Subject: Twin-station welding robot, 60 a year

Hello,

We weld bicycle, scooter and motorcycle parts on contract inside our customers' factories, and we build and repair our own equipment. We need a Cartesian MIG/MAG welding robot with two stations, so that an operator loads one while the other is welded.

One station takes flat frames and needs a fixture area of at least 600 x 350 mm. The other takes cages of four bent 20 mm tubes: feet on a 276 mm circle, rising 262 mm to a 24 mm square crown. Each station carries 30 kg, and must turn the work so that any seam can face up. Turning it upside down may take 4 s. The torch end carries 4 kg.

The wire tip must cover 2.0 m along the machine and 450 mm in depth and height, return to a point within 0.3 mm, and cross between stations in 3 s, lift-off not counted.

Sites give us 220 V single phase, 4.4 kW at most, and air at 6 bar. Our welding source stands apart and delivers 250 A at 60% duty. Wire comes on 200 mm spools. Our fence has its own contact, which must stop the machine. When it stops or loses power, nothing may sink and no work may come loose.

With everything moving it must stay within 3.5 m long, 2.4 m deep and 2.2 m high, and weigh no more than 650 kg. Spatter and grinding dust are everywhere. One technician must be able to grease it and change a motor on site with hand tools.

This is a mid-priced machine: cost matters, but downtime at a customer's costs us more. Our shop does sheet metal, machining and welding. The mill takes nothing longer than about 2 m, and one fitter and one electrician build each machine.

Regards,
Head of Equipment

**Design reasoning**

## What the work asks of the axes

A straight-axis machine cannot bring a torch to every side of a part, so the work must turn. Three slides and a torch swivel do the welding, and each station gets two turning axes.

The load cases are 30 kg at the end of each station, 4 kg at the torch with the arm right out, a stop from full speed and, for the feet, an operator leaning on a station with 50 kg. Masses below are estimates.

## Portal or travelling column

| Choice | Option | Result |
|---|---|---|
| Gantry | Portal with a vertical ram | The tip must rise to 1.0 m to pass the cage. Torch and head add 0.73 m; 450 mm of stroke and a 200 mm guide add 0.65 m. That makes 2.4 m: too high |
| | Column on a cabinet, with a climbing saddle | 1.98 m high, front open for loading: chosen |
| Reach | Column on a cross slide | Moves the whole column and needs a second way |
| | Arm sliding through the saddle | Moves about 44 kg: chosen |
| Long drive | Ball screw, 20 mm, 2.3 m long | Whirls near 500 rpm; a 10 mm lead needs 3,000 rpm for 500 mm/s |
| | Rack and pinion | 239 rpm at the pinion: chosen |

The cabinet is the bed, and it houses the control gear and roll drives. The stations stand out of its front wall, 1,138 mm apart, which leaves room for an arc screen between them. As an operator loads beside the other station's arc, it is always fitted: a folded 1.5 mm sheet, its top at 1.65 m, on a tube from the cabinet's middle post. It begins 440 mm in front of the cabinet, since a sheet right up to the post would bar the torch from the setting pin, 290 mm out, and from crossing. The torch passes behind it with the arm drawn back, and the controller lets it cross only so. The screen ends 1.1 m out, and hides the arc from a loader's eyes between 0.7 and 1.2 m from the cabinet. Further back he needs a visor, as the 2.4 m of depth leave room for little more. He also needs it when he leans in nearer, where the arc shows through the gap behind the screen. Whether a visor is enough is still to be agreed with the buyer; otherwise a shutter must close that gap between crossings, and a separate curtain stand in front.

## Keeping the wire tip still

The arm is a 120 x 50 x 4 mm tube. Fully out, the swivel is 760 mm ahead of the front guide blocks. There 10 kg bends it 98 x 760³ / (3 x 210,000 x 2.28 million) = 0.03 mm.

Moving the 44 kg arm through 500 mm changes the moment on the 160 x 60 x 5 mm column by 216 N m. With the saddle at its highest, that tilts the column by 0.12 mrad, or 0.10 mm at the tip.

The torch hangs 103 mm off the swivel axis with a 45° neck, so the wire tip lies on that axis. Swivelling turns the torch without moving the tip. The swivel stops 120° either side of the front; further round, the torch cable would come under the arm.

## Drives against loads

| Axis | Needed | Available |
|---|---|---|
| X, 500 mm/s | 115 kg stopped in 10 mm: 1.4 kN | 1.1 kN rated, 3 kN peak |
| Z, 200 mm/s | 55 kg: 540 N | 3.5 kN, with brake |
| Y, 300 mm/s | 44 kg at 5 m/s²: 220 N | 700 N |
| Swivel, 180°/s | 6 kg at 103 mm, at 10 rad/s²: 0.6 N m, plus the torch cable's drag | 14 N m |
| Roll, 60°/s | 68 kg, 200 mm off centre: 133 N m | 190 N m, with brake |
| Tilt, 90°/s | 30 kg at 94 mm, plus the jig: 41 N m | 52 N m, with brake |
| Table, 90°/s | 30 kg, 138 mm off axis: 41 N m | 52 N m, with brake |

The X stop also tips the column, most with the saddle at the top: 115 kg x 12.5 m/s² x 0.6 m = 860 N m. Over a block pitch of 200 mm and two rails, that is 2.2 kN a block, against 17.8 kN.

All three slides use size 20 rails, so one spare block fits everywhere. Z has a 5 mm lead, and its 1 kW motor has far more force than the load asks.

## Stations that overhang

A tailstock in front would stand in the operator's way, so each station hangs on one spindle. Two 30210 taper roller bearings, back to back, hold a hollow shaft. On the left, 30 kg of load and 38 kg of head and jig give about 380 N m. With bearing middles 61 mm apart, that is some 7 kN on the front one, a small part of what such a bearing carries.

The left neck is a 70 x 5 mm tube. Its root sees 340 N m / 15,500 mm³ = 22 MPa, and a 30 kg load sags it 0.13 mm. A round tube sags alike at every roll angle, so teaching takes this out.

The left head tilts a windowed jig plate from flat to inverted. The right arm drops below the roll axis and carries a turntable. There an air cylinder presses each cage leg against an overhanging lug with 0.6 MPa x 314 mm² = 188 N.

## Welding current past the bearings

If 250 A returned through the bearings, it would arc across their rollers. Laminate sheets, shoulder bushes and ceramic dowels therefore insulate both jigs. Each has its own 50 mm² return, which passes through the 30 mm shaft bore with the motor leads and air hose. Roll stays within ±180°, so these leads only twist and need no brushes.

## Feet

With feet under the cabinet's front edge, loaded stations, the arm right out, the arc screen and a leaning operator make about 1.1 kN m, and the bed holds it down with only 1.0. Outriggers put the legs' outer faces 170 mm forward. About the legs' middles, at 145 mm, some 1.5 kN m then stands against 0.8.

## Pieces, materials and processes

At 60 a year no tooling pays, so the shapes suit laser, brake, saw, lathe and mill.

| Family | Material | Process and what it asks |
|---|---|---|
| Bed, column, arm | S235 tube and plate | Sawn or laser-cut, welded; rail and screw seats finished after welding |
| X rail pads, rack seat | S235 flat bar | Too long for the mill: ground on the welded bed, by means still to be settled; rows of 3 mm pins replace a milled shoulder |
| Z and Y rail pads | S235 bright bar | Milled with the screw seats in one set-up |
| Panels, covers, arc screen | DC01, 1.5 and 2 mm | Laser-cut, folded, clinch nuts |
| Roll shafts, spindle housings, table hub | C45 | Turned; bearing seats ground |
| Saddle, screw supports, nut housings | 6061-T6 | Milled, to keep moving mass down |
| Jig plates, clamp arms, lugs | S235, blackened | Laser-cut, drilled |
| Insulators, torch holder | Phenolic laminate | Milled or turned |

Motors, reducers, rails, ball screws, feeder, torch, clamps and control units are bought, apart from two relay boards.

## Cables, stops and service

Three drag chains carry the gantry's leads. The welding cable and gas hose have their own lane in the first, then hang in a free loop behind the bed.

The fence contact and two stop buttons open a two-channel safety relay. The axes ramp down, and half a second later the drives lose torque and the brakes close. The clamp valves keep their position without current. One relay for all leaves the station being loaded live: it needs a safe stop of its own, and a safe limit that keeps the gantry out. How the loader is sensed, which drives each stop cuts, and where its relays go beside a full mounting rail have to be worked out. The model that follows lacks this and the toggle clamps asked for below, and both hold up its release.

Assembly runs from the painted bed through rails, roll spindles, carriage, column, saddle, arm, feeder, covers and bellows to control gear, panels, arc screen, both stations and, last, the torch. At 60 a year one fitter and one electrician have about four working days a machine; their hours have yet to be reckoned. Bellows end in hook-and-loop tape, so they peel back for greasing. Each servo motor is held by four screws and a clamp hub. The brakes sit in the motors, and a motor can fail in any position. Before it comes off, the saddle is therefore propped, and a station axis strapped both ways. Each machine comes with two ratchet straps and a screw prop for 55 kg, with extension tubes from 230 to 740 mm, which stands on the deck under the saddle's rear end; the model doesn't show them yet. The deck is only 2 mm sheet and would give way, so the carriage is first pushed to where a cross tube lies under the prop. A hatch opens the right station's bay without disturbing the chain.

## Check against the brief

| Target | Verdict |
|---|---|
| Coverage 2.0 m x 450 x 450 mm | Met at both stations, with slides that travel 2.25 m x 500 x 500. Missed in a strip of 0.3 m at the arc screen, where no work stands: there the tip must stay behind it, which leaves 1.95 m at full depth. Unless the buyer can do without that strip, the screen must fold away |
| Return within 0.3 mm | To be tested |
| Crossing in 3 s | 1,138 / 500 = 2.3 s plus short ramps. From the middle of the left station the arm draws back behind the arc screen in 275 / 300 = 0.9 s, about as long as the torch takes to get there, which makes some 2.5 s in all. From a frame's front edge it has 450 mm to go, then 710 mm past the screen: 450 / 300 + 710 / 500 = 2.9 s, with ramps 3 s or more. The arm must draw back faster, or the screen begin further out; then to be timed |
| Loading one station while the other is welded | Missed until the station being loaded has its own safe stop and the gantry its safe limit |
| Upside down in 4 s | Met: 3 s plus ramps |
| Any seam up | Met by two axes a station; access past the clamps to be tested for each part |
| 30 kg a station | Met on the left only with the load's centre within about 130 mm of the tilt axis, and the buyer must be asked if all his frames keep to that, as otherwise the tilt axis needs a larger reducer; on the right within 170 mm of the table axis, with the tipping load on the table's bearing still to be confirmed by its maker |
| 4 kg at the torch | Met by the drives; the tipping load on the swivel reducer's bearings still to be confirmed by its maker |
| Fixture area 600 x 350 mm | Met: 681 x 401 over all, with windows |
| Cage | Met: the jig holds feet on a 276 mm circle and a 24 mm crown centred at 262 mm |
| 220 V, 4.4 kW | To be tested: motor ratings add up to 4.55 kW and the 24 V supply adds 0.24, but the loads tabled above, all at full speed, ask for only 1.3 kW before losses |
| 250 A at 60% | Torch rated 350 A, at a duty its maker has to state; heating of the returns in their bores to be tested |
| 200 mm spools, 6 bar | Met: 50 mm hub for 200 mm spools; clamp forces reckoned at 6 bar |
| Nothing sinks or comes loose | Not yet shown for a stop or power loss: the brakes must hold 0.43 N m on Z, 1.3 on roll and 0.4 on tilt and table, and their ratings are needed. They close only as torque goes, so the drop before they grip has to be worked out; on a stop the controller should close them first. Until the cage's crown is tacked to its legs it only rests on its pin, so the controller keeps its station upright. Missed if site air fails: a non-return valve holds the clamps of both stations only as long as nothing leaks. Both therefore need toggle clamps, which stay locked without air and have no spring to shut them on a loader's hand. Their force is to be worked out for 30 kg upside down, their bulk for torch access and the room inside the cage, and their weight for the tilt drive |
| 3.5 x 2.4 x 2.2 m | Met: about 3.15 x 2.3 x 1.98 |
| 650 kg | Met by estimate: 565 kg |
| Spatter and dust | Bellows, covers and filtered cabinet air; life to be tested |
| Service by one technician | Greasing met; reach to the motors' clamp screws to be tested; a new lead through a roll shaft takes longer |
| Mid price | Not costed, which release must wait for; eight servos and six reducers weigh most |

One trade-off and one more open point remain. The left jig cannot turn right round its tilt axis, because its cross bars would strike the neck; the roll axis turns it over instead. The rear X rail has only the way beam under it for 1 m between cross tubes. Its sag repeats, so taught points hold, but positions programmed by numbers may drift. The sag has to be calculated, and may call for a tube under that rail.

design.py (build123d, millimetres) builds the pieces and their assembly, and ends with product, the parts list, where each made piece names the folder of its shop programs. Its other words: bodies: what moves as one, the first standing still; joins: how the copies of a body hold; joints: a tree, each at 0 in the pose drawn; stops: copies that meet at the end of a range; couples: gears, screws, belts and cables; cables: drawn only; order: each copy with the way it comes from, and how far; show: about six seconds of the product at work; slings: cloth or cord fast to two bodies; yearly: how many are made in a year; spec: the ratings, loads, sizes and flows of such a product; drives: what moves each axis; tools: tool points with their payload. Part 1 of 6:

FILE: design.py
"""Twin-station Cartesian MIG/MAG welding robot: X carriage, Z saddle, Y arm, C torch swivel, and two positioners of two axes each."""
import math
from collections import defaultdict, namedtuple
from contextlib import contextmanager
from itertools import cycle

from build123d import *


RIGHT, LEFT, BACK, FRONT, UP, DOWN = (1, 0, 0), (-1, 0, 0), (0, 1, 0), (0, -1, 0), (0, 0, 1), (0, 0, -1)
CUT = Mode.SUBTRACT
PITCH = {3: 0.5, 4: 0.7, 5: 0.8, 6: 1, 8: 1.25, 10: 1.5, 12: 1.75}
CLEAR = {3: 3.4, 4: 4.5, 5: 5.5, 6: 6.6, 8: 9, 10: 11, 12: 13.5}
SLIP = 0.04  # what a spigot lacks of its bore
EDGE_BREAK = 0.3  # chamfer on the cut edges of large plates that a hand meets
CLINCH = {3: (4.2, 6.3, 1.5), 4: (5.4, 7.9, 2), 6: (8.7, 11, 4)}  # self-clinching nuts: hole, body and height
RIVET_HOLE, RIVET_HEAD = 7, 0.6  # blind rivet nut M5
GLAND_HOLE = 25.4  # cable gland M25
COUNTERBORE = {3: 6.5, 4: 8, 5: 9.5, 6: 11, 8: 14.5, 10: 17.5}

# Bed: x from its middle, y from its front face
BED_L, BED_LOW, BED_TOP = 3000, 95, 800
BED_D = 500
TUBE, TUBE_WALL = 50, 3
BAY_LOW, BAY_TOP = BED_LOW + TUBE, BED_TOP - TUBE
BAY_H, BAY_Z = BAY_TOP - BAY_LOW, (BAY_TOP + BAY_LOW) / 2
POST_X = (-1475, -1150, -100, 950, 1475)
BAYS = [((a + b) / 2, b - a - TUBE) for a, b in zip(POST_X, POST_X[1:])]  # middle and width of each opening
CROSS_L, END_SCREW_Y = BED_D - 2 * TUBE, 150
LEG_W, LEG_OUT, FOOT_T, FOOT_L = 30, 170, 10, 100
LEG_X = BED_L / 2 - LEG_W / 2 - 2
GUSSET, GUSSET_T = 155, 8
PANEL_T, PANEL_GAP, PANEL_Y = 2, 1.5, 3  # PANEL_Y: the panels' inner face
TAB, TAB_T, NUT_T = 34, 5, 6  # NUT_T: plates that are tapped M6
DOOR_W, DOOR_H, DOOR_GAP = 345, 523, 2
VENT_L, VENT_W, VENT_PITCH, VENT_COUNT, VENT_AT = 27, 4, (56, 12), (4, 16), (17, -130)
HINGE_X, HINGE_Z, HINGE_HOLE = DOOR_W / 2 + DOOR_GAP / 2, 190, (9.5, 14)
LATCH_AT, DOOR_OPEN = (-136, 14), 125
SOCKET_AT, SPARE_HOLE_AT, REAR_HOLE_AT = (434, 238), (-85, 161), (-425, 130)  # from the middle of their panels
HATCH_AT, HATCH_W, HATCH_H, HATCH_LAP, PARTITION_X, PARTITION_SLOT = (100, -85), 600, 320, 18, 845, 190
SETTING_X, SETTING_Z, SETTING_PITCH, SETTING_ARM_X, SETTING_T = -101, 769, 84, 17, 12
SETTING_PAD_T, SETTING_OUT, SETTING_TOP = 10, 268, 24  # the pin stands within the wire tip's reach
SCREEN_Z, SCREEN_HOLES, SCREEN_SPAN, SCREEN_LOW, SCREEN_H = 385, (11, 140), (-1098, -440), 350, 1300  # SCREEN_SPAN: leaves the torch a way behind the arc screen when the arm is drawn back
END_PANEL_W, END_PANEL_H = 480, 680
FAN_AT, FAN_PITCH, ISOLATOR_AT, ISOLATOR_PITCH, AIR_AT = (-40, 60), 105, (-130, 210), 36, (0, 220)  # on the end panel
GLAND_AT, CLAMP_VALVE_AT = [(x, -230) for x in (-170, -120, -70, -20, 130, 180)], (150, 60)
STOP_AT, RESET_AT, FILTER_GRIP = (-170, 120), (-170, 70), 5
BOND_AT, BOND_PITCH = (-231, 238), 62
HOOK_AT, LEAD_GLAND_AT = (-25, 240), (-25, -230)  # on the left end panel
PENDANT_AT, PENDANT_LEAN, PENDANT_T, PENDANT_H = (-1468, -22, 838), 16, 42, 243
CHEEKS_DOWN, CHEEKS_W = (150, 196), 113  # where the cheeks flank the pendant's grip

# Size 20 profile rail and block, on all three slides
RAIL_W, RAIL_H, RAIL_WAIST, RAIL_PITCH, RAIL_SINK = 20, 17.5, 14.6, 60, 8.5
BLOCK_H, BLOCK_W, BLOCK_L, BLOCK_STEEL, BLOCK_GAP, BLOCK_HOLES = 30, 44, 77.5, 50.5, 4.6, (18, 16)
BUFFER, BUFFER_Z, STOP_L, STOP_H, STOP_HOLES = 15, 25.5, 40, 33, (20, 33)
SHOULDER = 2  # what is milled off a Y or Z pad under its rail; the strip that is left lines the rail up
SENSOR_H, SENSOR_LEAD, LEAD_HOLE = 7, 28, 14

# X travel
X_RANGE = (-770, 1480)
WAY_Y = 125
BEAM_L, BEAM_W, BEAM_H, BEAM_WALL, BEAM_CAP_T = 2980, 200, 40, 4, 6
X_PAD_W, X_PAD_T, X_GAUGE, X_BLOCK_PITCH = 30, 8, 140, 200
X_RAIL_Z = BED_TOP + BEAM_H + X_PAD_T
CARRIAGE_X, CARRIAGE_L, CARRIAGE_W, CARRIAGE_T, X_FRAME_T = -385, 290, 220, 15, 4
CARRIAGE_TOP = X_RAIL_Z + BLOCK_H + CARRIAGE_T
X_RAIL_L, X_RAIL_MID = X_RANGE[1] - X_RANGE[0] + CARRIAGE_L + 2 * (X_FRAME_T + BUFFER), CARRIAGE_X + sum(X_RANGE) / 2
PINION_X, PINION_Y, MODULE, PINION_TEETH, X_PILOT = -296, 117, 2, 20, 60
RACK_TEETH, RACK_SIDE, RACK_MID = 382, 20, X_RAIL_MID + RAIL_PITCH
RACK_Y = PINION_Y + MODULE * PINION_TEETH / 2 + 10  # the line of its screws
RACK_BACK = PINION_Y + MODULE * (PINION_TEETH / 2 - 1) + RACK_SIDE - RACK_Y
DATUM_PIN = 3  # rails and rack are pushed against a row of pins
X_SENSORS, X_SENSOR_Y = (-1305, -1240, 1220), 88
X_FLAG_L, X_FLAG_W, X_FLAG_GAP = 30, 16, 2
SKIRT_H, SKIRT_DROP, SKIRT_SCREW, FRAME_SCREW = 57, 7, 133, 60  # SKIRT_DROP: leaves no room for a finger beside the beam
X_COVER_W, X_COVER_D, X_COVER_LOW, X_COVER_TOP, COVER_T = 88, 227, 890, 1108, 1.5
X_COVER_SCREW, X_COVER_LAP = (32, 898), (14, (50, 190))  # X_COVER_LAP: the side screws, from the back and from below
PERFORATION, PERFORATION_PITCH = 4.5, 12
X_CHAIN_H, X_CHAIN_W, X_CHAIN_Y, X_CHAIN_END, TRAY_Z, TRAY_X, TRAY_L = 36, 62, 544, (-400, 943), 560, 190, 1230
TRAY_SCREWS, TRAY_SCREW_Z, TRAY_LIP, CHAIN_ARM_SCREW, CHAIN_ARM_T = (60, 430, 860, 1180), BED_TOP - TUBE / 2, 30, 28, 6
X_DIVIDER, LOOP_GLANDS = 12.5, [(-418, 660), (-418, 705)]  # welding cable and gas hose have a lane of their own, and hang from the glands behind the bed

# Z lift
Z_RANGE = (-330, 170)
COLUMN_X, COLUMN_W, COLUMN_WALL, COLUMN_PLATE_T, COLUMN_TOP = -418, 60, 5, 12, 1821
COLUMN_D = 160
COLUMN_FACE, COLUMN_LOW = COLUMN_X - COLUMN_W / 2, CARRIAGE_TOP + COLUMN_PLATE_T
COLUMN_L = COLUMN_TOP - COLUMN_PLATE_T - COLUMN_LOW
FOOT_SCREWS = [(x, y) for x in (-57, 0, 58) for y in (-97, 97)]
FOOT_DOWELS = [(-80, 28), (58, 28)]
LIFTING_Y = -40  # thread in the cap for a lifting eye; a screw plugs it
Z_PAD_W, Z_PAD_T, Z_GAUGE, Z_BLOCK_PITCH = 25, 8, 110, 120
SADDLE_Z, SADDLE_H = 1466, 200
SADDLE_L, SADDLE_T, CHANNEL_W, CHANNEL_DEPTH, FRAME_T, BRIDGE_T = 320, 30, 64, 21, 3, 6
SADDLE_X = COLUMN_FACE - Z_PAD_T - BLOCK_H  # its face toward the column
Z_RAIL_L, Z_RAIL_MID = Z_RANGE[1] - Z_RANGE[0] + SADDLE_H + 2 * (FRAME_T + BUFFER), SADDLE_Z + sum(Z_RANGE) / 2
Z_SCREW_X, Z_SHOULDER = -484, 1721
Z_SENSORS, COLUMN_WAY = (1145, 1570, 1640), (6, 30)  # COLUMN_WAY: where the cables rise inside
Z_FRAME_SCREW, Y_FRAME_SCREW, Y_INNER_SCREW, OUTRIGGER_SCREWS = (15, 101), (6, 50), (10, 36), (123, 145)  # on the saddle's edges
Z_CHAIN_H, Z_CHAIN_W, Z_CHAIN_Y, Z_CHAIN_X, Z_CHAIN_ENDS, Z_CHAIN_TOP = 30, 40, 260, (-621, -417), (1630, 1500), 1834
SPOOL_Z, SPOOL_D, SPOOL_W, SPOOL_OUT, COIL_D = 1252, 200, 76, 54, 112
SPOOL_BOSS, SPOOL_BOSS_D, GUIDE_SCREW, GUIDE_AT = 22, 68, -25, (220, 94)
SPOOL_SEAT, SPOOL_PIN, SPOOL_STUD, BARREL_D = 53, 44.5, 44, 105  # EN ISO 544 S 200: the seat is shorter than its 55, and the pin drives it
Z_SOCKETS = ((92, 93), (56, 133))  # ends of the lift motor's power and encoder sockets

# Y reach
Y_RANGE = (-250, 250)
ARM_FRONT, ARM_BACK, ARM_W, ARM_H, ARM_WALL, ARM_CAP_T = -455, 610, 50, 120, 4, 10
Y_PAD, Y_GAUGE, Y_BLOCK_PITCH, Y_NUT, Y_SHOULDER, Y_PLATE_T = 20, 84, 240, 50, 550, 12
ARM_FACE = SADDLE_X - SADDLE_T - BLOCK_H - Y_PAD
ARM_X, Y_SCREW_X = ARM_FACE - ARM_W / 2, SADDLE_X - SADDLE_T - 21
Y_RAIL_L = Y_RANGE[1] - Y_RANGE[0] + SADDLE_L + 2 * (FRAME_T + BUFFER)
Y_SENSORS, Y_TRAY_SCREWS, TAIL_SCREWS = (-95, 360, 430), (-340, 10, 280, 560), (11, 44)
ARM_WINDOW, TAIL_WAY, WELD_OUT_Y, FEED_OUT_Y = (90, 19), (28, -16), -150, -205  # cable ways; TAIL_WAY: diameter and height
BOOM_Z, BOOM_GLANDS = 1380, [(-630, 880), (-630, 925)]  # behind the X chain even when the arm is right out
Y_CHAIN_H, Y_CHAIN_W, Y_CHAIN_X, Y_TRAY_Z, Y_TRAY = 26, 36, -639, 1390, (-370, 590)
FEEDER_AT, FEEDER_W, FEEDER_BASE_T, WIRE_Z, ROLL_Y, ROLL_Z, FEED_MOTOR_Z = (-592, -340, 1618), 156, 8, 78, 28, 59, 52
MOUNTS, MOUNT_H, FEEDER_SHELF_T = [(x, y) for x in (-82, 20) for y in (-66, 66)], 15, 6
FEEDER_LUG, HOSE_HOLE, FEED_LEAD_X = (30, 22), (-84, 15), -38
STAND_SCREWS, STAND_FOOT_X, STAND_T, STAND_SEAT, VALVE_AT = [(-18, -30), (-18, 30)], 1, 4, 25, (-87, -38)

# C swivel and torch
C_RANGE = (-30, 210)  # a third of a turn each way from the front: further round, the torch cable would come under the arm
C_X, C_Y, SHELF_TOP, SHELF_T, C_PILOT = -527, -505, 1406, 8, 48
C_SHAFT, C_KEYWAY = 12, (4, 7.8)  # DIN 6885 keyway: its width, and its floor from the axis
HEAD_LEFT, HEAD_RIGHT, HEAD_FRONT, HEAD_LOW, HEAD_TOP, HEAD_BEVEL = -91, 40, -45, 1398, 1560, 50  # x and y from the swivel axis
HEAD_SCREW_Z = (1412, 1545)
BRACKET_TOP, BRACKET_T, BRACKET_W, BRACKET_DROP, BRACKET_LEG, HUB_H = 1320, 16, 36, 100, 20, 9
TORCH_OFFSET, HOLDER_TOP, HOLDER_H, HOLDER_FLAT, HOLDER_BORE = 103, 1254, 36, 24, 24
HOLDER_SCREWS, HOLDER_DOWELS, TORCH_DOWEL = ((7.5, 7), (-7.5, 22)), ((-6, 7), (6, 22)), -19  # y, and depth below the holder's top; TORCH_DOWEL clocks the torch
HOLDER_THREAD, HOLDER_CORE = 9, 10  # the core holes end in the laminate, short of the live shank
NECK_KNEE, NECK_ANGLE, STICK_OUT = 930, 45, 15
TIP_Z = NECK_KNEE - TORCH_OFFSET / math.tan(math.radians(NECK_ANGLE))

# Stations: y along a roll axis
STATION_X, STATION_Z, ROLL_POSE, ROLL_RANGE = (-678, 460), 637, (-1, 1.5), (-180, 180)
CLAMP_AT, CLAMP_SCREW, CLAMP_H = [(STATION_X[0] + 80, 320), (STATION_X[1] + 80, 383)], 29.5, 16  # on the floor
# Motor, encoder, switch, air and welding return: diameter, lane in the floor clamp, and place in the roll shaft's bore (right, up)
STATION_LEADS = ((7, -19, -8.5, -3), (6, -10, 9, -3), (3, -3, 4, -9), (6, 4, -1.5, -8.5), (12, 16, 0, 7))
FLANGE_D, FLANGE_Y, FLANGE_CIRCLE, FLANGE_PILOT, FLANGE_T = 118, -20, 99, 50, 12
WALL_Y, WALL_T, WALL_W = 35, 20, 260  # the station plate's rear face
SPINDLE_NOSE, SPINDLE_CIRCLE, SPINDLE_FRONT, SPINDLE_BACK, CONE_Y, TAPER_T = 100, 138, 5, 100, 17, 21.75
PILLARS, REDUCER_Y, REDUCER_PLATE_T, REDUCER_CIRCLE, REDUCER_PILOT = (85, 75), 172, 12, 125, 90
SHAFT_BORE, SHAFT_TAIL, SHAFT_END, OUTPUT_HUB, SHRINK_Y, MOTOR_OFFSET = 30, 45, 172, 55, 131, -62
TAPER_D, JOURNAL, LOCK_THREAD = 89.97, 50.03, (94, 98, 115)  # seats N7 and n6; LOCK_THREAD: relief, start and end
ROLL_FLAG, ROLL_SENSOR = 34, 58
NECK_D, NECK_WALL = 70, 5  # leaves room for a 5 mm fillet inside the screw heads
WAVE_NOSE, WAVE_CIRCLE, WAVE_OUT_CIRCLE, WAVE_FACE, WAVE_L, CHEEK_T = 72, 82, 42, 14, 42, 12  # size 20 strain wave unit
TILT_Y, TILT_DROP, TILT_POSE, TILT_RANGE = -560, 12, 47, (-47, 133)
HEAD_HALF, HEAD_SIDE, HEAD_BACK_T, TILT_SPACER = 115, 50, 10, 8
TILT_SENSOR, JIG_LUG, MANIFOLD_AT = (-0.5, 36.5), (275, 12), (270, 100)
CRADLE_X, CRADLE_Z, CRADLE_SPAN, JIG_T = HEAD_HALF + WAVE_FACE + TILT_SPACER, 60, (-15, 55), 10
CRADLE_PILOT, WAVE_PILOT, WAVE_DOWEL, TRUNNION_SEAT, TRUNNION_BORE = 30, 20, 22.5, 47, 24  # WAVE_DOWEL: its angle on the bolt circle
DIAMOND_D, DIAMOND_HEAD, DIAMOND_LAND, DIAMOND_SEAT, DIAMOND_SHANK = 4, 5, 1.2, 5, TILT_SPACER - 0.2  # the stepped pin that clocks a piloted flange
INSULATOR_T, BUSH_HOLE, BUSH_FLANGE, JIG_DOWELS, HUB_DOWELS = 2, 8.2, 1.5, [(-120, 10), (120, 10)], (51, 20)  # both jigs are insulated from the machine; HUB_DOWELS: circle and angle
JIG_WASHER = (6.4, 12, 1.6)  # ISO 7089 M6: it spreads a screw's force over the bush's flange
JIG_ROW, JIG_SCREWS, LOCATOR_X, LOCATOR_Y, LOCATOR_T, JIG_GROOVE = 36, (-43, -2, 40, 105), (-200, 190), (-30, 87), 15, 2
JIG_SPARES = [(-56, 207), (-15, 214), (29, 207), (-16, 176), (-159, 162), (-281, 175), (-288, 143), (-288, 122), (243, 174), (250, 143), (250, 122),
              (-318, -162), (-234, -160), (-173, -160), (131, -160), (194, -160), (274, -162)]  # for further locators
WINDOW_X, WINDOW_SPANS = (-273, 235), ((-129, -6), (73, 148))
SWING_CLAMPS, STRAPS, SLIDING_STOP = [(-238, 172), (188, 172), (-293, -41), (258, -41)], [(324, 139), (324, -104)], (130, 172)
DROP_Y, DROP_T, DROP_W, DROP_COVER_SCREWS = -165, 15, 120, (-6, 66)
TABLE_ARM_TOP, TABLE_ARM_H, TABLE_ARM_END, TABLE_ARM_WALL, TABLE_Y, TABLE_SCREW = -77, 50, -530, 6, -465, 45
TABLE_WAYS, CAGE_LUG, CAGE_HOSE, TABLE_FLAG = (252, 100), (62, -30), (30, -42), (67.5, 9.5)
TABLE_POSE, TABLE_RANGE, TABLE_HUB, CAGE_BASE_T = -10, (-180, 180), 31, 12
CAGE_R, CAGE_KNEE, CAGE_H, CAGE_LEAN, CAGE_TUBE, CAGE_BEND, CROWN, KING_POST = 138, 140, 262, 30, 20, 40, 24, 18
CAGE_WALL, JIG_POST_WALL, FITTING_L, FITTING_FORK = 2, 2, 22, 5.5
CARRIER_Z, CAGE_POST_Y, CAGE_POST_H, HAND_VALVE_AT, BUTTON_D, QUARTERS = 175, -72, 165, (138, -30), 18, (45, 135, 225, 315)
CLAMP_Z, CLAMP_ARM_T, CLAMP_ARM_END, CLAMP_ARM_LOW, CLAMP_ARM_TOP = 228, 6, 147, CARRIER_Z + GUSSET_T, 213  # CLAMP_Z: where a leg is gripped
JAW_T, JAW_SCREWS, JAW_DOWEL = 15, [(140, 191), (140, 205)], (127, 198)
CYLINDER_BACK, CYLINDER_L, CYLINDER_W, CYLINDER_T, CYLINDER_SCREW, CYLINDER_PORTS = -58, 34, 38, 26, 13.5, (6, 23)  # CYLINDER_BACK: from the leg's axis
CLAMP_OPEN = 7  # the pad meets the leg after this much of its 10 mm stroke

# Control gear: x and y on the backplate
BACKPLATE_W, BACKPLATE_H, BACKPLATE_T, BACKPLATE_Y, BACKPLATE_SCREWS = 460, 590, 4, 330, (200, 281)
DRIVE_AT = [(55 * k - 192.5, 175) for k in range(8)]
CONTROLLER_AT, BOARD_AT, BOARD_SIZE, BOARD_HOLES, BOARD_TERMINALS, BOARD_T = (-112, -5), [(60, -5), (172, -5)], (100, 90), (45, 40), 36, 1.6
BOARD_CHANNELS, BOARD_SUPPLY, BOARD_INPUTS, BOARD_HOLE = (-30, -10, 10, 30), -25, 15, 3.2
DIN_Y, POLE, DIN_SCREWS, EARTH_AT = -170, 9, (-205, 0, 205), (120, -250)
GROMMETS = {"Rear grommet": (80, PANEL_T), "Tail grommet": (TAIL_WAY[0], Y_PLATE_T), "Cover grommet": (30, COVER_T), "Feeder grommet": (18, COVER_T), "Column grommet": (28, COLUMN_WALL),
            "Cap grommet": (28, COLUMN_PLATE_T), "Head grommet": (36, ARM_CAP_T), "Table grommet": (28, TABLE_ARM_WALL),
            "Arm grommet": (36, ARM_WALL), "Lead grommet": (LEAD_HOLE, BEAM_WALL), "Long lead grommet": (LEAD_HOLE, COLUMN_WALL)}  # hole and wall

# Ring terminals M6; those of the welding circuit are DIN 46234 6-35 and 6-50
Lug = namedtuple("Lug", "palm thick barrel neck length")
EARTH_LUG, LUG_35, LUG_50 = Lug(14, 2, 10, 12, 26), Lug(15, 1.6, 12.2, 14, 26), Lug(18, 1.8, 14.6, 18, 34)
BARREL_LIFT = 0.5

# Servo motors, to the usual flange standards
Servo = namedtuple("Servo", "flange thick pilot circle screw shaft reach body brake encoder")
SERVO_100 = Servo(40, 5, 30, 46, 4, 8, 25, 50, 0, 22)
SERVO_400 = Servo(60, 7, 50, 70, 5, 14, 30, 66, 0, 26)
SERVO_400_B = SERVO_400._replace(brake=27)
SERVO_750 = Servo(80, 8, 70, 90, 6, 19, 35, 80, 0, 27)
SERVO_750_B = SERVO_750._replace(brake=33)
SERVO_1000_B = Servo(100, 10, 95, 115, 8, 19, 40, 80, 33, 42)
X_REDUCER_L, C_REDUCER_L, ROLL_REDUCER_L = 93, 20, 101
X_RATIO, C_RATIO, ROLL_RATIO, WAVE_RATIO, FEED_RATIO = 10, 50, 100, 100, 24

# Ball screws with their bearings
Screw = namedtuple("Screw", "d lead length nut nut_l flange flat circle screw journal end end_l seat ring width height coupling feet")
Z_SCREW = Screw(20, 5, 630, 36, 51, 58, 44, 47, 6, 15, 12, 20, 32, 20.4, 9, 28, (40, 50), (24, 15))
Y_SCREW = Screw(16, 10, 850, 28, 47, 48, 40, 38, 5, 12, 10, 15, 28, 17.1, 8, 21, (34, 40), (24, 11))
SUPPORT_W, SUPPORT_SCREW, SUPPORT_LIP, SUPPORT_GRIP, SUPPORT_TOP, CAP_SCREW, CAP_T, SEAT_T = 62, 24, 7, 33, 20, 15, 4, 8
HOUSING_L, NUT_ANGLES, NIP = 40, (45, 135, 225, 315), 0.2  # NIP: the outer rings stand proud, so that the cap clamps them


# ---------------------------------------------------------------- places and features

def at(origin=(0, 0, 0), z=UP, x=None):
    """The place whose z and x point these ways."""
    return Plane(origin, x or (BACK if abs(z[0]) > 0.9 else RIGHT), z).location


def corners(x, y, z=0, about=(0, 0)):
    return [(about[0] + i * x, about[1] + j * y, z) for i in (-1, 1) for j in (-1, 1)]


def circle_of(d, count, z=0, start=0):
    return [polar(d / 2, start + 360 * k / count, z) for k in range(count)]


def polar(r, angle, z=0):
    return (r * math.cos(math.radians(angle)), r * math.sin(math.radians(angle)), z)


def lifted(points, z):
    return [(p[0], p[1], z) for p in points]


def box(x0, x1, y0, y1, z0, z1, mode=Mode.ADD):
    with Locations(((x0 + x1) / 2, (y0 + y1) / 2, (z0 + z1) / 2)):
        Box(abs(x1 - x0), abs(y1 - y0), abs(z1 - z0), mode=mode)


def boss(d, points, length, way=UP, mode=Mode.ADD):
    with Locations(*[at(p, way) for p in points]):
        Cylinder(d / 2, length, align=(Align.CENTER, Align.CENTER, Align.MIN), mode=mode)


def drill(d, points, depth, way=DOWN):
    boss(d, points, depth, way, CUT)


def tap_blind(m, points, depth, way=DOWN):
    """A thread at its major diameter, with the core hole three pitches deeper."""
    drill(m, points, depth, way)
    drill(round(m - PITCH[m] + 0.01, 1), points, depth + 3 * PITCH[m], way)


def counterbore(m, points, sink, depth, way=DOWN):
    drill(CLEAR[m], points, depth, way)
    drill(COUNTERBORE[m], points, sink, way)


def outline(points, plane=Plane.XY):
    """A polygon; a third number rounds that corner."""
    with BuildSketch(plane) as sketch:
        with BuildLine():
            Polyline(*[p[:2] for p in points], close=True)
        make_face()
        for p in points:
            if len(p) == 3:
                fillet(sketch.vertices().sort_by_distance((p[0], p[1], 0))[0], p[2])
    return sketch.sketch


def prism(points, length, plane=Plane.XY, mode=Mode.ADD):
    extrude(outline(points, plane), length, dir=plane.z_dir, mode=mode)


def plate(x0, x1, y0, y1, t, r=2, z=0, mode=Mode.ADD):
    prism([(x0, y0, r), (x1, y0, r), (x1, y1, r), (x0, y1, r)], t, Plane.XY.offset(z), mode)


def turned(profile, mode=Mode.ADD):
    """Revolves (diameter, z) about z; a third number chamfers that corner."""
    points = [Vector(p[0] / 2, p[1]) for p in profile]
    line = []
    for k, p in enumerate(points):
        beside = (points[k - 1], points[(k + 1) % len(points)])
        line += [p + (q - p).normalized() * profile[k][2] for q in beside] if len(profile[k]) == 3 else [p]
    revolve(outline([(p.X, p.Y) for p in line], Plane.XZ), Axis.Z, mode=mode)


def ring(bore, d, z0, z1, edge=0.5):
    turned([(bore, z0, edge), (d, z0, edge), (d, z1, edge), (bore, z1, edge)])


def hexagon(across, z0, z1, mode=Mode.ADD):
    prism([p[:2] for p in circle_of(across / math.cos(math.pi / 6), 6)], z1 - z0, Plane.XY.offset(z0), mode)


def slots(points, length, width, depth, plane=Plane.XY, angle=0, mode=CUT):
    with BuildSketch(plane) as sketch:
        with Locations(*points):
            SlotOverall(length, width, rotation=angle)
    extrude(sketch.sketch, depth, mode=mode)


def box_tube(w, h, wall, x0, x1):
    """Hollow section along x, w along y and h along z."""
    with BuildSketch(Plane.YZ.offset(x0)) as section:
        RectangleRounded(w, h, 1.5 * wall)
        RectangleRounded(w - 2 * wall, h - 2 * wall, 0.5 * wall, mode=CUT)
    extrude(section.sketch, x1 - x0)


def folded(points, t, width, plane=Plane.XY):
    """Bent sheet: one face runs through the points, the metal lies to their left, and the inside radius is t (1.25 t from 3 mm)."""
    r = t if t < 3 else 1.25 * t
    line = [Vector(*p) for p in points]
    normals = [Vector(a.Y - b.Y, b.X - a.X).normalized() for a, b in zip(line, line[1:])]
    near, far = [], []
    for p, m, n in zip(line, normals[:1] + normals, normals + normals[-1:]):
        q, turn = p + (m + n) * (t / (1 + m.dot(n))), m.cross(n).Z
        near.append((p.X, p.Y, r + t * (turn > 0)) if abs(turn) > 1e-6 else (p.X, p.Y))
        far.append((q.X, q.Y, r + t * (turn < 0)) if abs(turn) > 1e-6 else (q.X, q.Y))
    prism(near + far[::-1], width, plane)


def grid(about, pitch, count):
    return [(about[0] + pitch[0] * (i - (count[0] - 1) / 2), about[1] + pitch[1] * (j - (count[1] - 1) / 2)) for i in range(count[0]) for j in range(count[1])]


def rail_holes(length):
    count = int((length - 14) // RAIL_PITCH) + 1
    return [RAIL_PITCH * (k - (count - 1) / 2) for k in range(count)]


def pad_holes(length):
    """The threads for a rail, and for a stop block at each end of it."""
    return rail_holes(length) + [s * (length / 2 + x) for s in (-1, 1) for x in STOP_HOLES]


def rack_holes():
    return [p[0] for p in grid((0, 0), (2 * RAIL_PITCH, 0), (20, 1))]


def block_holes(along, across, z, turn=False):
    """The sixteen screws of four guide blocks."""
    holes = [p for c in corners(along / 2, across / 2) for p in corners(*BLOCK_HOLES, z, c)]
    return [(y, x, z) for x, y, _ in holes] if turn else holes


def panel_holes(width, z=0):
    x, y = (width - TAB) / 2, (BAY_H - TAB) / 2
    return corners(x, y, z) + ([(0, -y, z), (0, y, z)] if width > 600 else [])


def servo_holes(s, z, about=(0, 0)):
    return corners(s.circle / 2 / math.sqrt(2), s.circle / 2 / math.sqrt(2), z, about)


def pivots(points, radius, pitch):
    """The pins of a drag chain that runs round these corners."""
    with BuildLine() as path:
        FilletPolyline(*points, radius=radius)
    wire = path.wire()
    count = round(wire.length / pitch)
    pins = [wire.position_at(k / count) for k in range(count + 1)]
    return pins if (pins[0] - Vector(*points[0])).length < 1 else pins[::-1]


# Drag chains: the corners of each loop, from the carriage or saddle end
X_LOOP = [X_CHAIN_END, (X_CHAIN_END[0] + 50, X_CHAIN_END[1]), (740, 823), (740, TRAY_Z + X_CHAIN_H / 2), (TRAY_X, TRAY_Z + X_CHAIN_H / 2)]
Z_LOOP = [(Z_CHAIN_X[0], Z_CHAIN_ENDS[0]), (Z_CHAIN_X[0], Z_CHAIN_TOP), (Z_CHAIN_X[1], Z_CHAIN_TOP), (Z_CHAIN_X[1], Z_CHAIN_ENDS[1])]
Y_LOOP = [(276, 1553), (230, 1553), (-260, 1525), (-260, Y_TRAY_Z + Y_CHAIN_H / 2), (-30, Y_TRAY_Z + Y_CHAIN_H / 2)]
X_CHAIN_R, Z_CHAIN_R, Y_CHAIN_R = 125, 100, 58  # eight diameters of the thickest lead in each, or more
X_PINS, Z_PINS, Y_PINS = pivots(X_LOOP, X_CHAIN_R, 38), pivots(Z_LOOP, Z_CHAIN_R, 36), pivots(Y_LOOP, Y_CHAIN_R, 32)
X_ANCHORS, Z_ANCHORS, Y_ANCHORS = ([(p[0] + p[1]) / 2, (p[-1] + p[-2]) / 2] for p in (X_PINS, Z_PINS, Y_PINS))  # middles of the end links


# ---------------------------------------------------------------- bed weldment

def mitred_tube(length):
    """A side of the front or rear frame, its long face up."""
    box_tube(TUBE, TUBE, TUBE_WALL, -length / 2, length / 2)
    for s in (-1, 1):
        split(bisect_by=Plane((s * (length - TUBE) / 2, 0, 0), z_dir=(-s, 0, 1)))


def make_bottom_rail():
    with BuildPart() as p:
        mitred_tube(BED_L)
        drill(4.5, [(0, 0, TUBE / 2)], TUBE_WALL)  # vent
    return p.part


def make_front_top_rail():
    with BuildPart() as p:
        mitred_tube(BED_L)
    return p.part


def make_rear_top_rail():
    with BuildPart() as p:
        mitred_tube(BED_L)
        drill(RIVET_HOLE, [(TRAY_X + x, TUBE / 2, 0) for x in TRAY_SCREWS], TUBE_WALL, FRONT)
    return p.part


def make_corner_post():
    with BuildPart() as p:
        mitred_tube(BED_TOP - BED_LOW)
    return p.part


def make_post():
    with BuildPart() as p:
        box_tube(TUBE, TUBE, TUBE_WALL, 0, BAY_H)
        drill(4.5, [(60, 0, -TUBE / 2)], TUBE_WALL, UP)  # vent
    return p.part


def make_middle_post():
    with BuildPart() as p:
        box_tube(TUBE, TUBE, TUBE_WALL, 0, BAY_H)
        drill(5, corners(*SCREEN_HOLES[::-1], TUBE / 2, (SCREEN_Z - BAY_LOW, 0)), TUBE_WALL)  # for the arc screen between the stations
    return p.part


def make_cross_tube():
    with BuildPart() as p:
        box_tube(TUBE, TUBE, TUBE_WALL, -CROSS_L / 2, CROSS_L / 2)
        drill(RIVET_HOLE, [(s * END_SCREW_Y, 0, TUBE / 2) for s in (-1, 1)], TUBE_WALL)  # for an end panel, or as vents
    return p.part


def make_outrigger():
    with BuildPart() as p:
        box_tube(LEG_W, TUBE, TUBE_WALL, 0, LEG_OUT)
        split(bisect_by=Plane((LEG_OUT - TUBE / 2, 0, 0), z_dir=(-1, 0, 1)))
        drill(4.5, [(60, 0, -TUBE / 2)], TUBE_WALL, UP)  # vent
    return p.part


def make_leg():
    with BuildPart() as p:
        box_tube(LEG_W, TUBE, TUBE_WALL, 0, BAY_LOW - FOOT_T)
        split(bisect_by=Plane((BAY_LOW - FOOT_T - TUBE / 2, 0, 0), z_dir=(-1, 0, 1)))
    return p.part


def make_foot():
    with BuildPart() as p:
        prism([(-20, -32, 3), (FOOT_L - 10, -32, 16), (FOOT_L - 10, 32, 16), (-20, 32, 3)], FOOT_T)
        drill(CLEAR[12], [(62, 0, FOOT_T)], FOOT_T)  # M12 floor anchor
    return p.part


def make_leg_gusset():
    with BuildPart() as p:
        prism([(8, 0), (GUSSET - 15, 0), (GUSSET - 15, 6), (6, GUSSET), (0, GUSSET), (0, 8)], GUSSET_T)
    return p.part


def make_panel_tab():
    with BuildPart() as p:
        plate(-TAB / 2, TAB / 2, -TAB / 2, TAB / 2, NUT_T, 4)
        drill(6, [(0, 0, NUT_T)], NUT_T)
    return p.part


def make_station_plate():
    with BuildPart() as p:
        plate(-WALL_W / 2, WALL_W / 2, BAY_LOW - STATION_Z, BAY_TOP - STATION_Z, WALL_T)
        plate(-70, 70, -430, -150, WALL_T, 30, mode=CUT)
        turned([(0, 0), (SPINDLE_NOSE, 0), (SPINDLE_NOSE, WALL_T - 1), (SPINDLE_NOSE + 2, WALL_T), (0, WALL_T)], CUT)
        drill(10, circle_of(SPINDLE_CIRCLE, 6, WALL_T), WALL_T)
        drill(CLEAR[10], corners(*PILLARS, WALL_T), WALL_T)
    return p.part


def make_backplate_bar():
    with BuildPart() as p:
        plate(-BAYS[3][1] / 2, BAYS[3][1] / 2, -40, 40, NUT_T)
        drill(6, [(s * BACKPLATE_SCREWS[0], -26, NUT_T) for s in (-1, 1)], NUT_T)
    return p.part


def sensor_holes(places, y, top, wall, through):
    drill(3, [(x, y, top) for x in places], wall)
    drill(LEAD_HOLE, [(x - SENSOR_LEAD, y, top) for x in places], through)


def make_way_beam():
    threads = [(X_RAIL_MID + x, s * X_GAUGE / 2) for x in pad_holes(X_RAIL_L) for s in (-1, 1)] + [(RACK_MID + x, RACK_Y - WAY_Y) for x in rack_holes()]
    with BuildPart() as p:
        box_tube(BEAM_W, BEAM_H, BEAM_WALL, -BEAM_L / 2, BEAM_L / 2)
        sensor_holes(X_SENSORS, X_SENSOR_Y - WAY_Y, BEAM_H / 2, BEAM_WALL, BEAM_H)
        drill(5, lifted(threads, BEAM_H / 2), BEAM_WALL)  # the pads' threads run on through the wall
    return p.part


def make_beam_cap():
    with BuildPart() as p:
        plate(2 - BEAM_W / 2, BEAM_W / 2 - 2, 2 - BEAM_H / 2, BEAM_H / 2 - 2, BEAM_CAP_T, 4)
        drill(6, [(s * FRAME_SCREW, 0, BEAM_CAP_T) for s in (-1, 1)], BEAM_CAP_T)
    return p.part


def rail_pad(length, y0, y1, t, shoulder=SHOULDER):
    """The seat of a rail, with room for a stop block at each end."""
    half, holes = length / 2 + STOP_L + 3, [(x, 0, 0) for x in pad_holes(length)]
    box(-half, half, y0, y1, -t, 0)
    if shoulder:
        box(-half, half, RAIL_W / 2, y1, 0, shoulder)
    if t > 15:
        tap_blind(5, holes, 10)
    else:
        drill(5, holes, t)


def datum_pins(face, z):
    """A row that touches this y."""
    return lifted(grid((0, face + DATUM_PIN / 2), (4 * RAIL_PITCH, 0), (10, 1)), z)


def make_x_rail_pad():
    with BuildPart() as p:
        rail_pad(X_RAIL_L, -X_PAD_W / 2, X_PAD_W / 2, X_PAD_T, shoulder=0)
        drill(DATUM_PIN, datum_pins(RAIL_W / 2, 0), X_PAD_T)
    return p.part


def make_rack_seat():
    with BuildPart() as p:
        box(-1205, 1205, -Z_PAD_W / 2, Z_PAD_W / 2, -X_PAD_T, 0)
        drill(DATUM_PIN, datum_pins(RACK_BACK, 0), X_PAD_T)
        drill(5, [(x, 0, 0) for x in rack_holes()], X_PAD_T)
    return p.part


def make_deck():
    with BuildPart() as p:
        plate(10 - BED_L / 2, BED_L / 2 - 10, 0, BED_D - 10 - WAY_Y - BEAM_W / 2, PANEL_T)
    return p.part


def clamp_holes(z):
    return [(x, y + s * CLAMP_SCREW, z) for x, y in CLAMP_AT for s in (-1, 1)]


def make_cabinet_floor():
    y = BACKPLATE_Y + BACKPLATE_T
    with BuildPart() as p:
        plate(4 - BED_L / 2, BED_L / 2 - 4, TUBE + 1, BED_D - TUBE - 1, PANEL_T)
        plate(POST_X[3] + TUBE / 2 - 2, POST_X[4] - TUBE / 2 + 2, y - 1, y + NUT_T + 1, PANEL_T, mode=CUT)
        drill(CLINCH[4][0], clamp_holes(PANEL_T), PANEL_T)
    return p.part


def make_partition():
    """Shuts the control gear off from the stations' bays; the leads pass under it, and the fan's filtered air leaves there and by the door."""
    half = [(TUBE - 2, PARTITION_SLOT, 2), (TUBE - 2, BAY_LOW), (PANEL_Y + 1, BAY_LOW), (PANEL_Y + 1, BAY_TOP - 3), (TUBE + 1, BAY_TOP - 3), (TUBE + 1, BED_TOP)]
    with BuildPart() as p:
        prism(half + [(BED_D - y, *rest) for y, *rest in half[::-1]], PANEL_T)
    return p.part


def pendant_point(down, out):
    """y and z of a point on the leaning pendant, from the top of its back."""
    c, s = math.cos(math.radians(PENDANT_LEAN)), math.sin(math.radians(PENDANT_LEAN))
    return (PENDANT_AT[1] - down * s - out * c, PENDANT_AT[2] - BAY_TOP - down * c + out * s)


def make_pendant_cradle():
    with BuildPart() as p:
        knee = pendant_point(110, 0)
        folded([(-3, knee[1] + 40), (-3, knee[1]), knee, pendant_point(PENDANT_H, 0), pendant_point(PENDANT_H, PENDANT_T + 0.5), pendant_point(PENDANT_H - 16, PENDANT_T + 0.5)], FRAME_T, 40, Plane.YZ.offset(-20))
    return p.part


def make_cradle_cheeks():
    w = CHEEKS_W / 2 + FRAME_T
    with BuildPart() as p:
        folded([(-w, 30), (-w, -2 * FRAME_T), (w, -2 * FRAME_T), (w, 30)], FRAME_T, CHEEKS_DOWN[1] - CHEEKS_DOWN[0], Plane.XZ.offset(CHEEKS_DOWN[0]))
    return p.part


def make_cradle_web():
    """Takes a blow on the stop button into the post."""
    knee, toe = pendant_point(122, -FRAME_T), pendant_point(225, -FRAME_T)
    top, (upper, lower) = pendant_point(110, 0)[1] - FRAME_T, CHEEKS_DOWN
    notch = [pendant_point(down, -k * FRAME_T) for down, k in ((upper - 1, 1), (upper - 1, 2), (lower + 1, 2), (lower + 1, 1))]
    with BuildPart() as p:
        prism([(0, top), (knee[0] + 10, top), knee, *notch, toe, (0, toe[1])], TAB_T, Plane.YZ.offset(-TAB_T / 2))
    return p.part


# ---------------------------------------------------------------- panels and door

def bay_panel(width):
    plate(PANEL_GAP - width / 2, width / 2 - PANEL_GAP, PANEL_GAP - BAY_H / 2, BAY_H / 2 - PANEL_GAP, PANEL_T, 3)
    drill(CLEAR[6], panel_holes(width, PANEL_T), PANEL_T)


def make_narrow_panel():
    with BuildPart() as p:
        bay_panel(BAYS[0][1])
    return p.part


def make_left_station_panel():
    with BuildPart() as p:
        bay_panel(BAYS[1][1])
        drill(FLANGE_D + 4, [(STATION_X[0] - BAYS[1][0], STATION_Z - BAY_Z, PANEL_T)], PANEL_T)
        drill(16.5, [(*SOCKET_AT, PANEL_T)], PANEL_T)
        drill(CLINCH[3][0], corners(9.5, 9.5, PANEL_T, SOCKET_AT), PANEL_T)
    return p.part


def make_right_station_panel():
    with BuildPart() as p:
        bay_panel(BAYS[2][1])
        drill(FLANGE_D + 4, [(STATION_X[1] - BAYS[2][0], STATION_Z - BAY_Z, PANEL_T)], PANEL_T)
        drill(13, [(*SPARE_HOLE_AT, PANEL_T)], PANEL_T)
    return p.part


def make_rear_panel():
    with BuildPart() as p:
        bay_panel(BAYS[1][1])
    return p.part


def hatch_screws(z, about=(0, 0)):
    return lifted(grid(about, (HATCH_W / 2 - 20, HATCH_H + HATCH_LAP + 2), (3, 2)), z)


def make_rear_cable_panel():
    x, y = HATCH_AT
    with BuildPart() as p:
        bay_panel(BAYS[2][1])
        drill(80, [(*REAR_HOLE_AT, PANEL_T)], PANEL_T)
        plate(x - HATCH_W / 2, x + HATCH_W / 2, y - HATCH_H / 2, y + HATCH_H / 2, PANEL_T, 10, mode=CUT)
        drill(CLINCH[4][0], hatch_screws(PANEL_T, HATCH_AT), PANEL_T)
    return p.part


def make_service_hatch():
    """Opens the right station's bay while the cables and their tray stay in place."""
    x, y = HATCH_W / 2 + HATCH_LAP, HATCH_H / 2 + HATCH_LAP
    with BuildPart() as p:
        plate(-x, x, -y, y, PANEL_T, 5)
        drill(CLEAR[4], hatch_screws(PANEL_T), PANEL_T)
    return p.part


def make_rear_bay_panel():
    with BuildPart() as p:
        bay_panel(BAYS[3][1])
    return p.part


def hinge_holes(side, z):
    return [(HINGE_X + side * HINGE_HOLE[0], s * HINGE_Z + k * HINGE_HOLE[1], z) for s in (-1, 1) for k in (-1, 1)]


def make_door_surround():
    with BuildPart() as p:
        bay_panel(BAYS[3][1])
        plate(-DOOR_W / 2 - DOOR_GAP, DOOR_W / 2 + DOOR_GAP, -DOOR_H / 2 - DOOR_GAP, DOOR_H / 2 + DOOR_GAP, PANEL_T, mode=CUT)
        drill(CLINCH[4][0], hinge_holes(1, PANEL_T), PANEL_T)
    return p.part


def make_door_stop():
    with BuildPart() as p:
        plate(-22, 12, -80, 80, PANEL_T)
    return p.part


def make_door():
    with BuildPart() as p:
        plate(-DOOR_W / 2, DOOR_W / 2, -DOOR_H / 2, DOOR_H / 2, PANEL_T)
        slots(grid(VENT_AT, VENT_PITCH, VENT_COUNT), VENT_L, VENT_W, PANEL_T)
        drill(CLINCH[4][0], hinge_holes(-1, PANEL_T), PANEL_T)
        drill(19.4, [(*LATCH_AT, PANEL_T)], PANEL_T)
    return p.part


def end_panel_holes(z=0):
    return corners(END_SCREW_Y, (BAY_H + TUBE) / 2, z)


def end_panel():
    plate(-END_PANEL_W / 2, END_PANEL_W / 2, -END_PANEL_H / 2, END_PANEL_H / 2, PANEL_T, 3)
    drill(CLEAR[5], end_panel_holes(PANEL_T), PANEL_T)


def make_left_end_panel():
    with BuildPart() as p:
        end_panel()
        drill(GLAND_HOLE, [(*LEAD_GLAND_AT, PANEL_T)], PANEL_T)
    return p.part


def make_lead_hook():
    """Carries the coiled lead of the pendant."""
    with BuildPart() as p:
        folded([(25, 50), (0, 50), (0, 0), (25, 0)], PANEL_T, 30, Plane.YZ.offset(-15))
    return p.part


def make_supply_panel():
    with BuildPart() as p:
        end_panel()
        slots(grid(FAN_AT, (46, 9), (2, 10)), 41, 5, PANEL_T)
        drill(CLEAR[4], corners(FAN_PITCH / 2, FAN_PITCH / 2, PANEL_T, FAN_AT), PANEL_T)
        drill(CLINCH[4][0], [(AIR_AT[0], AIR_AT[1] + s * 46, PANEL_T) for s in (-1, 1)], PANEL_T)
        drill(CLEAR[4], corners(ISOLATOR_PITCH / 2, ISOLATOR_PITCH / 2, PANEL_T, ISOLATOR_AT), PANEL_T)
        drill(14, lifted([ISOLATOR_AT, AIR_AT], PANEL_T), PANEL_T)
        drill(CLEAR[6], [(*CLAMP_VALVE_AT, PANEL_T)], PANEL_T)
        drill(GLAND_HOLE, lifted(GLAND_AT, PANEL_T), PANEL_T)
        drill(16.2, lifted([STOP_AT, RESET_AT], PANEL_T), PANEL_T)
    return p.part


def bond_studs(z):
    return [(0, s * BOND_PITCH / 2, z) for s in (-1, 1)]


def make_bonding_bar():
    """The guard and the welding source are earthed here."""
    with BuildPart() as p:
        plate(-8, 8, -BOND_PITCH / 2 - 10, BOND_PITCH / 2 + 10, FRAME_T)
        drill(CLEAR[6], bond_studs(FRAME_T), FRAME_T)
    return p.part


def setting_strip(t, hole):
    box(-52, 52, -8, 8, 0, t)
    drill(hole, [(s * SETTING_PITCH / 2, 0, t) for s in (-1, 1)], t)


def make_setting_pad():
    with BuildPart() as p:
        setting_strip(SETTING_PAD_T, 6)
    return p.part


def make_setting_bar():
    with BuildPart() as p:
        setting_strip(SETTING_T, CLEAR[6])
    return p.part


def make_setting_arm():
    near, far = SETTING_OUT - 18, SETTING_OUT + 12
    with BuildPart() as p:
        prism([(0, -8), (near, 10), (far, 10, 3), (far, SETTING_TOP, 3), (near, SETTING_TOP), (0, 8)], SETTING_T, Plane.XZ.offset(-SETTING_T / 2))
        drill(8, [(SETTING_OUT, 0, SETTING_TOP)], 14)
    return p.part

def make_setting_pin():
    """The point on which the wire tip is taught."""
    with BuildPart() as p:
        turned([(0, -13), (8.03, -13, 0.4), (8.03, 0), (10, 0), (10, 22), (6, 24), (5, 34), (2, 39), (0, 39)])
    return p.part


def make_screen_plate():
    with BuildPart() as p:
        plate(-23, 23, -SCREEN_HOLES[1] - 15, SCREEN_HOLES[1] + 15, NUT_T)
        drill(CLEAR[5], corners(*SCREEN_HOLES, NUT_T), NUT_T)
    return p.part


def make_screen_arm():
    with BuildPart() as p:
        box_tube(LEG_W, TUBE, TUBE_WALL, 0, -SCREEN_SPAN[0] - NUT_T - 2)
    return p.part


def make_arc_screen():
    """Both upright edges are folded for stiffness; the front one covers the end of the arm that carries the sheet."""
    side, (front, back) = LEG_W / 2, SCREEN_SPAN
    with BuildPart() as p:
        folded([(side + 25, back), (side, back), (side, front), (-side - 3, front)], COVER_T, SCREEN_H)
    return p.part


def backplate_holes(z):
    """Threads for the drives and the controller."""
    return [(x, y + s * 85, z) for x, y in DRIVE_AT for s in (-1, 1)] + corners(102, 45, z, CONTROLLER_AT)


def board_holes(z):
    return [p for c in BOARD_AT for p in corners(*BOARD_HOLES, z, c)]


def make_backplate():
    with BuildPart() as p:
        plate(-BACKPLATE_W / 2, BACKPLATE_W / 2, -BACKPLATE_H / 2, BACKPLATE_H / 2, BACKPLATE_T, 3, -BACKPLATE_T)
        drill(CLEAR[6], corners(*BACKPLATE_SCREWS), BACKPLATE_T)
        drill(4, backplate_holes(0) + [(x, DIN_Y, 0) for x in DIN_SCREWS], BACKPLATE_T)
        drill(3, board_holes(0), BACKPLATE_T)
        drill(6, [(*EARTH_AT, 0)], BACKPLATE_T)  # the earth stud is clinched in after plating
    return p.part


def make_relay_board():
    with BuildPart() as p:
        box(-BOARD_SIZE[0] / 2, BOARD_SIZE[0] / 2, -BOARD_SIZE[1] / 2, BOARD_SIZE[1] / 2, 0, BOARD_T)
        drill(BOARD_HOLE, corners(*BOARD_HOLES, BOARD_T), BOARD_T)
    return p.part


# ---------------------------------------------------------------- X carriage

def make_stop_block():
    with BuildPart() as p:
        box(0, STOP_L, -RAIL_W / 2, RAIL_W / 2, 0, STOP_H)
        counterbore(5, [(x, 0, STOP_H) for x in STOP_HOLES], 10, STOP_H)
        tap_blind(4, [(0, 0, BUFFER_Z)], 10, RIGHT)
    return p.part


def make_way_end_plate():
    with BuildPart() as p:
        plate(-CARRIAGE_W / 2, CARRIAGE_W / 2, -17, 81, FRAME_T, 3)
        drill(CLEAR[6], [(s * FRAME_SCREW, 0, FRAME_T) for s in (-1, 1)], FRAME_T)
    return p.part


def make_carriage_plate():
    motor, column, edge = (PINION_X - CARRIAGE_X, PINION_Y - WAY_Y), COLUMN_X - CARRIAGE_X, -CARRIAGE_T / 2
    with BuildPart() as p:
        box(-CARRIAGE_L / 2, CARRIAGE_L / 2, -CARRIAGE_W / 2, CARRIAGE_W / 2, -CARRIAGE_T, 0)
        counterbore(5, block_holes(X_BLOCK_PITCH, X_GAUGE, 0), 8, CARRIAGE_T)
        drill(X_PILOT, [(*motor, 0)], CARRIAGE_T)
        chamfer(p.edges().filter_by(GeomType.CIRCLE).group_by(SortBy.RADIUS)[-1].sort_by(Axis.Z)[-1], 0.5)
        drill(CLEAR[6], [(motor[0] + x, motor[1] + y, 0) for x, y, _ in circle_of(70, 4, 0, 45)], CARRIAGE_T)
        drill(8, [(column + x, y, 0) for x, y in FOOT_SCREWS], CARRIAGE_T)
        drill(6, [(column + x, y, 0) for x, y in FOOT_DOWELS], CARRIAGE_T)
        for s in (-1, 1):
            tap_blind(5, [(s * CARRIAGE_L / 2, k * FRAME_SCREW / 2, edge) for k in (-1, 1)], 10, (-s, 0, 0))
            tap_blind(5, [(k * SKIRT_SCREW, s * CARRIAGE_W / 2, edge) for k in (-1, 1)], 10, (0, -s, 0))
        tap_blind(6, [(X_CHAIN_END[0] - CARRIAGE_X + s * CHAIN_ARM_SCREW, CARRIAGE_W / 2, edge) for s in (-1, 1)], 13, FRONT)
    return p.part


def make_carriage_end_plate():
    """Closes a bellows, meets the buffer and trips the limit switch; it is notched for the rails and the rack."""
    with BuildPart() as p:
        plate(-CARRIAGE_W / 2, CARRIAGE_W / 2, 1 - SKIRT_DROP, SKIRT_H, X_FRAME_T, 3)
        plate(-90, 90, -20, 1, X_FRAME_T, mode=CUT)
        for y in (-X_GAUGE / 2, RACK_Y - WAY_Y - 2, X_GAUGE / 2):
            plate(y - 17, y + 17, -5, 22, X_FRAME_T, mode=CUT)
        drill(CLEAR[5], [(s * FRAME_SCREW / 2, BLOCK_H + CARRIAGE_T / 2, X_FRAME_T) for s in (-1, 1)], X_FRAME_T)
    return p.part


def make_limit_flag():
    """Welded behind the end plate's lower edge, it keeps the limit switch tripped right into the buffer."""
    with BuildPart() as p:
        prism([(0, -X_FLAG_W / 2), (X_FLAG_L, -X_FLAG_W / 2, 3), (X_FLAG_L, X_FLAG_W / 2, 3), (0, X_FLAG_W / 2)], X_FRAME_T)
    return p.part


def skirt():
    plate(-CARRIAGE_L / 2, CARRIAGE_L / 2, -SKIRT_DROP, SKIRT_H, PANEL_T)
    drill(CLEAR[5], [(s * SKIRT_SCREW, BLOCK_H + CARRIAGE_T / 2, PANEL_T) for s in (-1, 1)], PANEL_T)
    drill(CLINCH[4][0], cover_nuts(PANEL_T), PANEL_T)


def cover_nuts(z):
    return [(PINION_X - CARRIAGE_X + s * X_COVER_SCREW[0], X_COVER_SCREW[1] - X_RAIL_Z, z) for s in (-1, 1)]


def make_carriage_skirt():
    with BuildPart() as p:
        skirt()
    return p.part


def make_rear_skirt():
    x = X_CHAIN_END[0] - CARRIAGE_X
    with BuildPart() as p:
        skirt()
        plate(x - 42, x + 42, BLOCK_H - 4, 2 * SKIRT_H, PANEL_T, mode=CUT)  # round the chain arm
    return p.part


def motor_cover_end():
    """The front or the back reaches down to a skirt, and is screwed to it; the sides stop above it."""
    w = X_COVER_W / 2
    for s in (-1, 1):
        box(s * (w - 6), s * w, 0, X_COVER_D, 0, 16, CUT)
    box(-w, w, 0, COVER_T, 0, 1, CUT)
    drill(CLEAR[4], [(s * X_COVER_SCREW[0], 0, X_COVER_SCREW[1] - X_COVER_LOW) for s in (-1, 1)], COVER_T, BACK)


def lap_holes(x, y):
    return [(x, y, z) for z in X_COVER_LAP[1]]


def make_motor_cover_front():
    """With the side and the lid it makes a hood, which slides off forward under the spool."""
    w = X_COVER_W / 2
    with BuildPart() as p:
        folded([(-w, 0), (w, 0), (w, X_COVER_D)], COVER_T, X_COVER_TOP - X_COVER_LOW)
        motor_cover_end()
        drill(PERFORATION, [(x, 0, z) for x, z in grid((0, 134), (PERFORATION_PITCH, 11.5), (6, 11))], COVER_T, BACK)
        drill(CLEAR[4], lap_holes(w, X_COVER_D - X_COVER_LAP[0]), COVER_T, LEFT)
    return p.part


def make_motor_cover_side():
    with BuildPart() as p:
        plate(COVER_T, X_COVER_D - COVER_T - 0.5, 16, X_COVER_TOP - X_COVER_LOW, COVER_T, 1)
    return p.part


def make_motor_cover_back():
    lap = COVER_T - X_COVER_W / 2
    with BuildPart() as p:
        folded([(lap, X_COVER_LAP[0] + 10), (lap, 0), (X_COVER_W / 2, 0)], COVER_T, X_COVER_TOP - X_COVER_LOW - 0.5)
        motor_cover_end()
        drill(30, [(0, 0, X_CHAIN_END[1] - X_COVER_LOW)], COVER_T, BACK)  # motor leads
        drill(CLINCH[4][0], lap_holes(lap, X_COVER_LAP[0]), COVER_T, RIGHT)
    return p.part


def make_motor_cover_lid():
    with BuildPart() as p:
        plate(-X_COVER_W / 2, X_COVER_W / 2, 0, X_COVER_D, COVER_T, 3)
    return p.part


def make_x_chain_arm():
    """Reaches from the carriage to the drag chain behind the cabinet, and on to the hanging cable."""
    y, top = WAY_Y + CARRIAGE_W / 2, X_CHAIN_END[1] - X_CHAIN_H / 2 - CARRIAGE_TOP
    with BuildPart() as p:
        folded([(LOOP_GLANDS[1][1] + 25 - y, top), (0, top), (0, -CARRIAGE_T - 2)], CHAIN_ARM_T, 80, Plane.YZ.offset(-40))
        drill(CLEAR[6], [(s * CHAIN_ARM_SCREW, 0, -CARRIAGE_T / 2) for s in (-1, 1)], CHAIN_ARM_T, BACK)
        drill(4, [(X_ANCHORS[0].X - X_CHAIN_END[0], X_CHAIN_Y - y + s * (X_CHAIN_W / 2 - 7), top) for s in (-1, 1)], CHAIN_ARM_T)
        drill(GLAND_HOLE, [(u - X_CHAIN_END[0], v - y, top) for u, v in LOOP_GLANDS], CHAIN_ARM_T)
    return p.part


def x_tray_nuts(z):
    return [(X_ANCHORS[1].X - TRAY_X, X_CHAIN_Y - BED_D - RIVET_HEAD + s * (X_CHAIN_W / 2 - 7), z) for s in (-1, 1)]
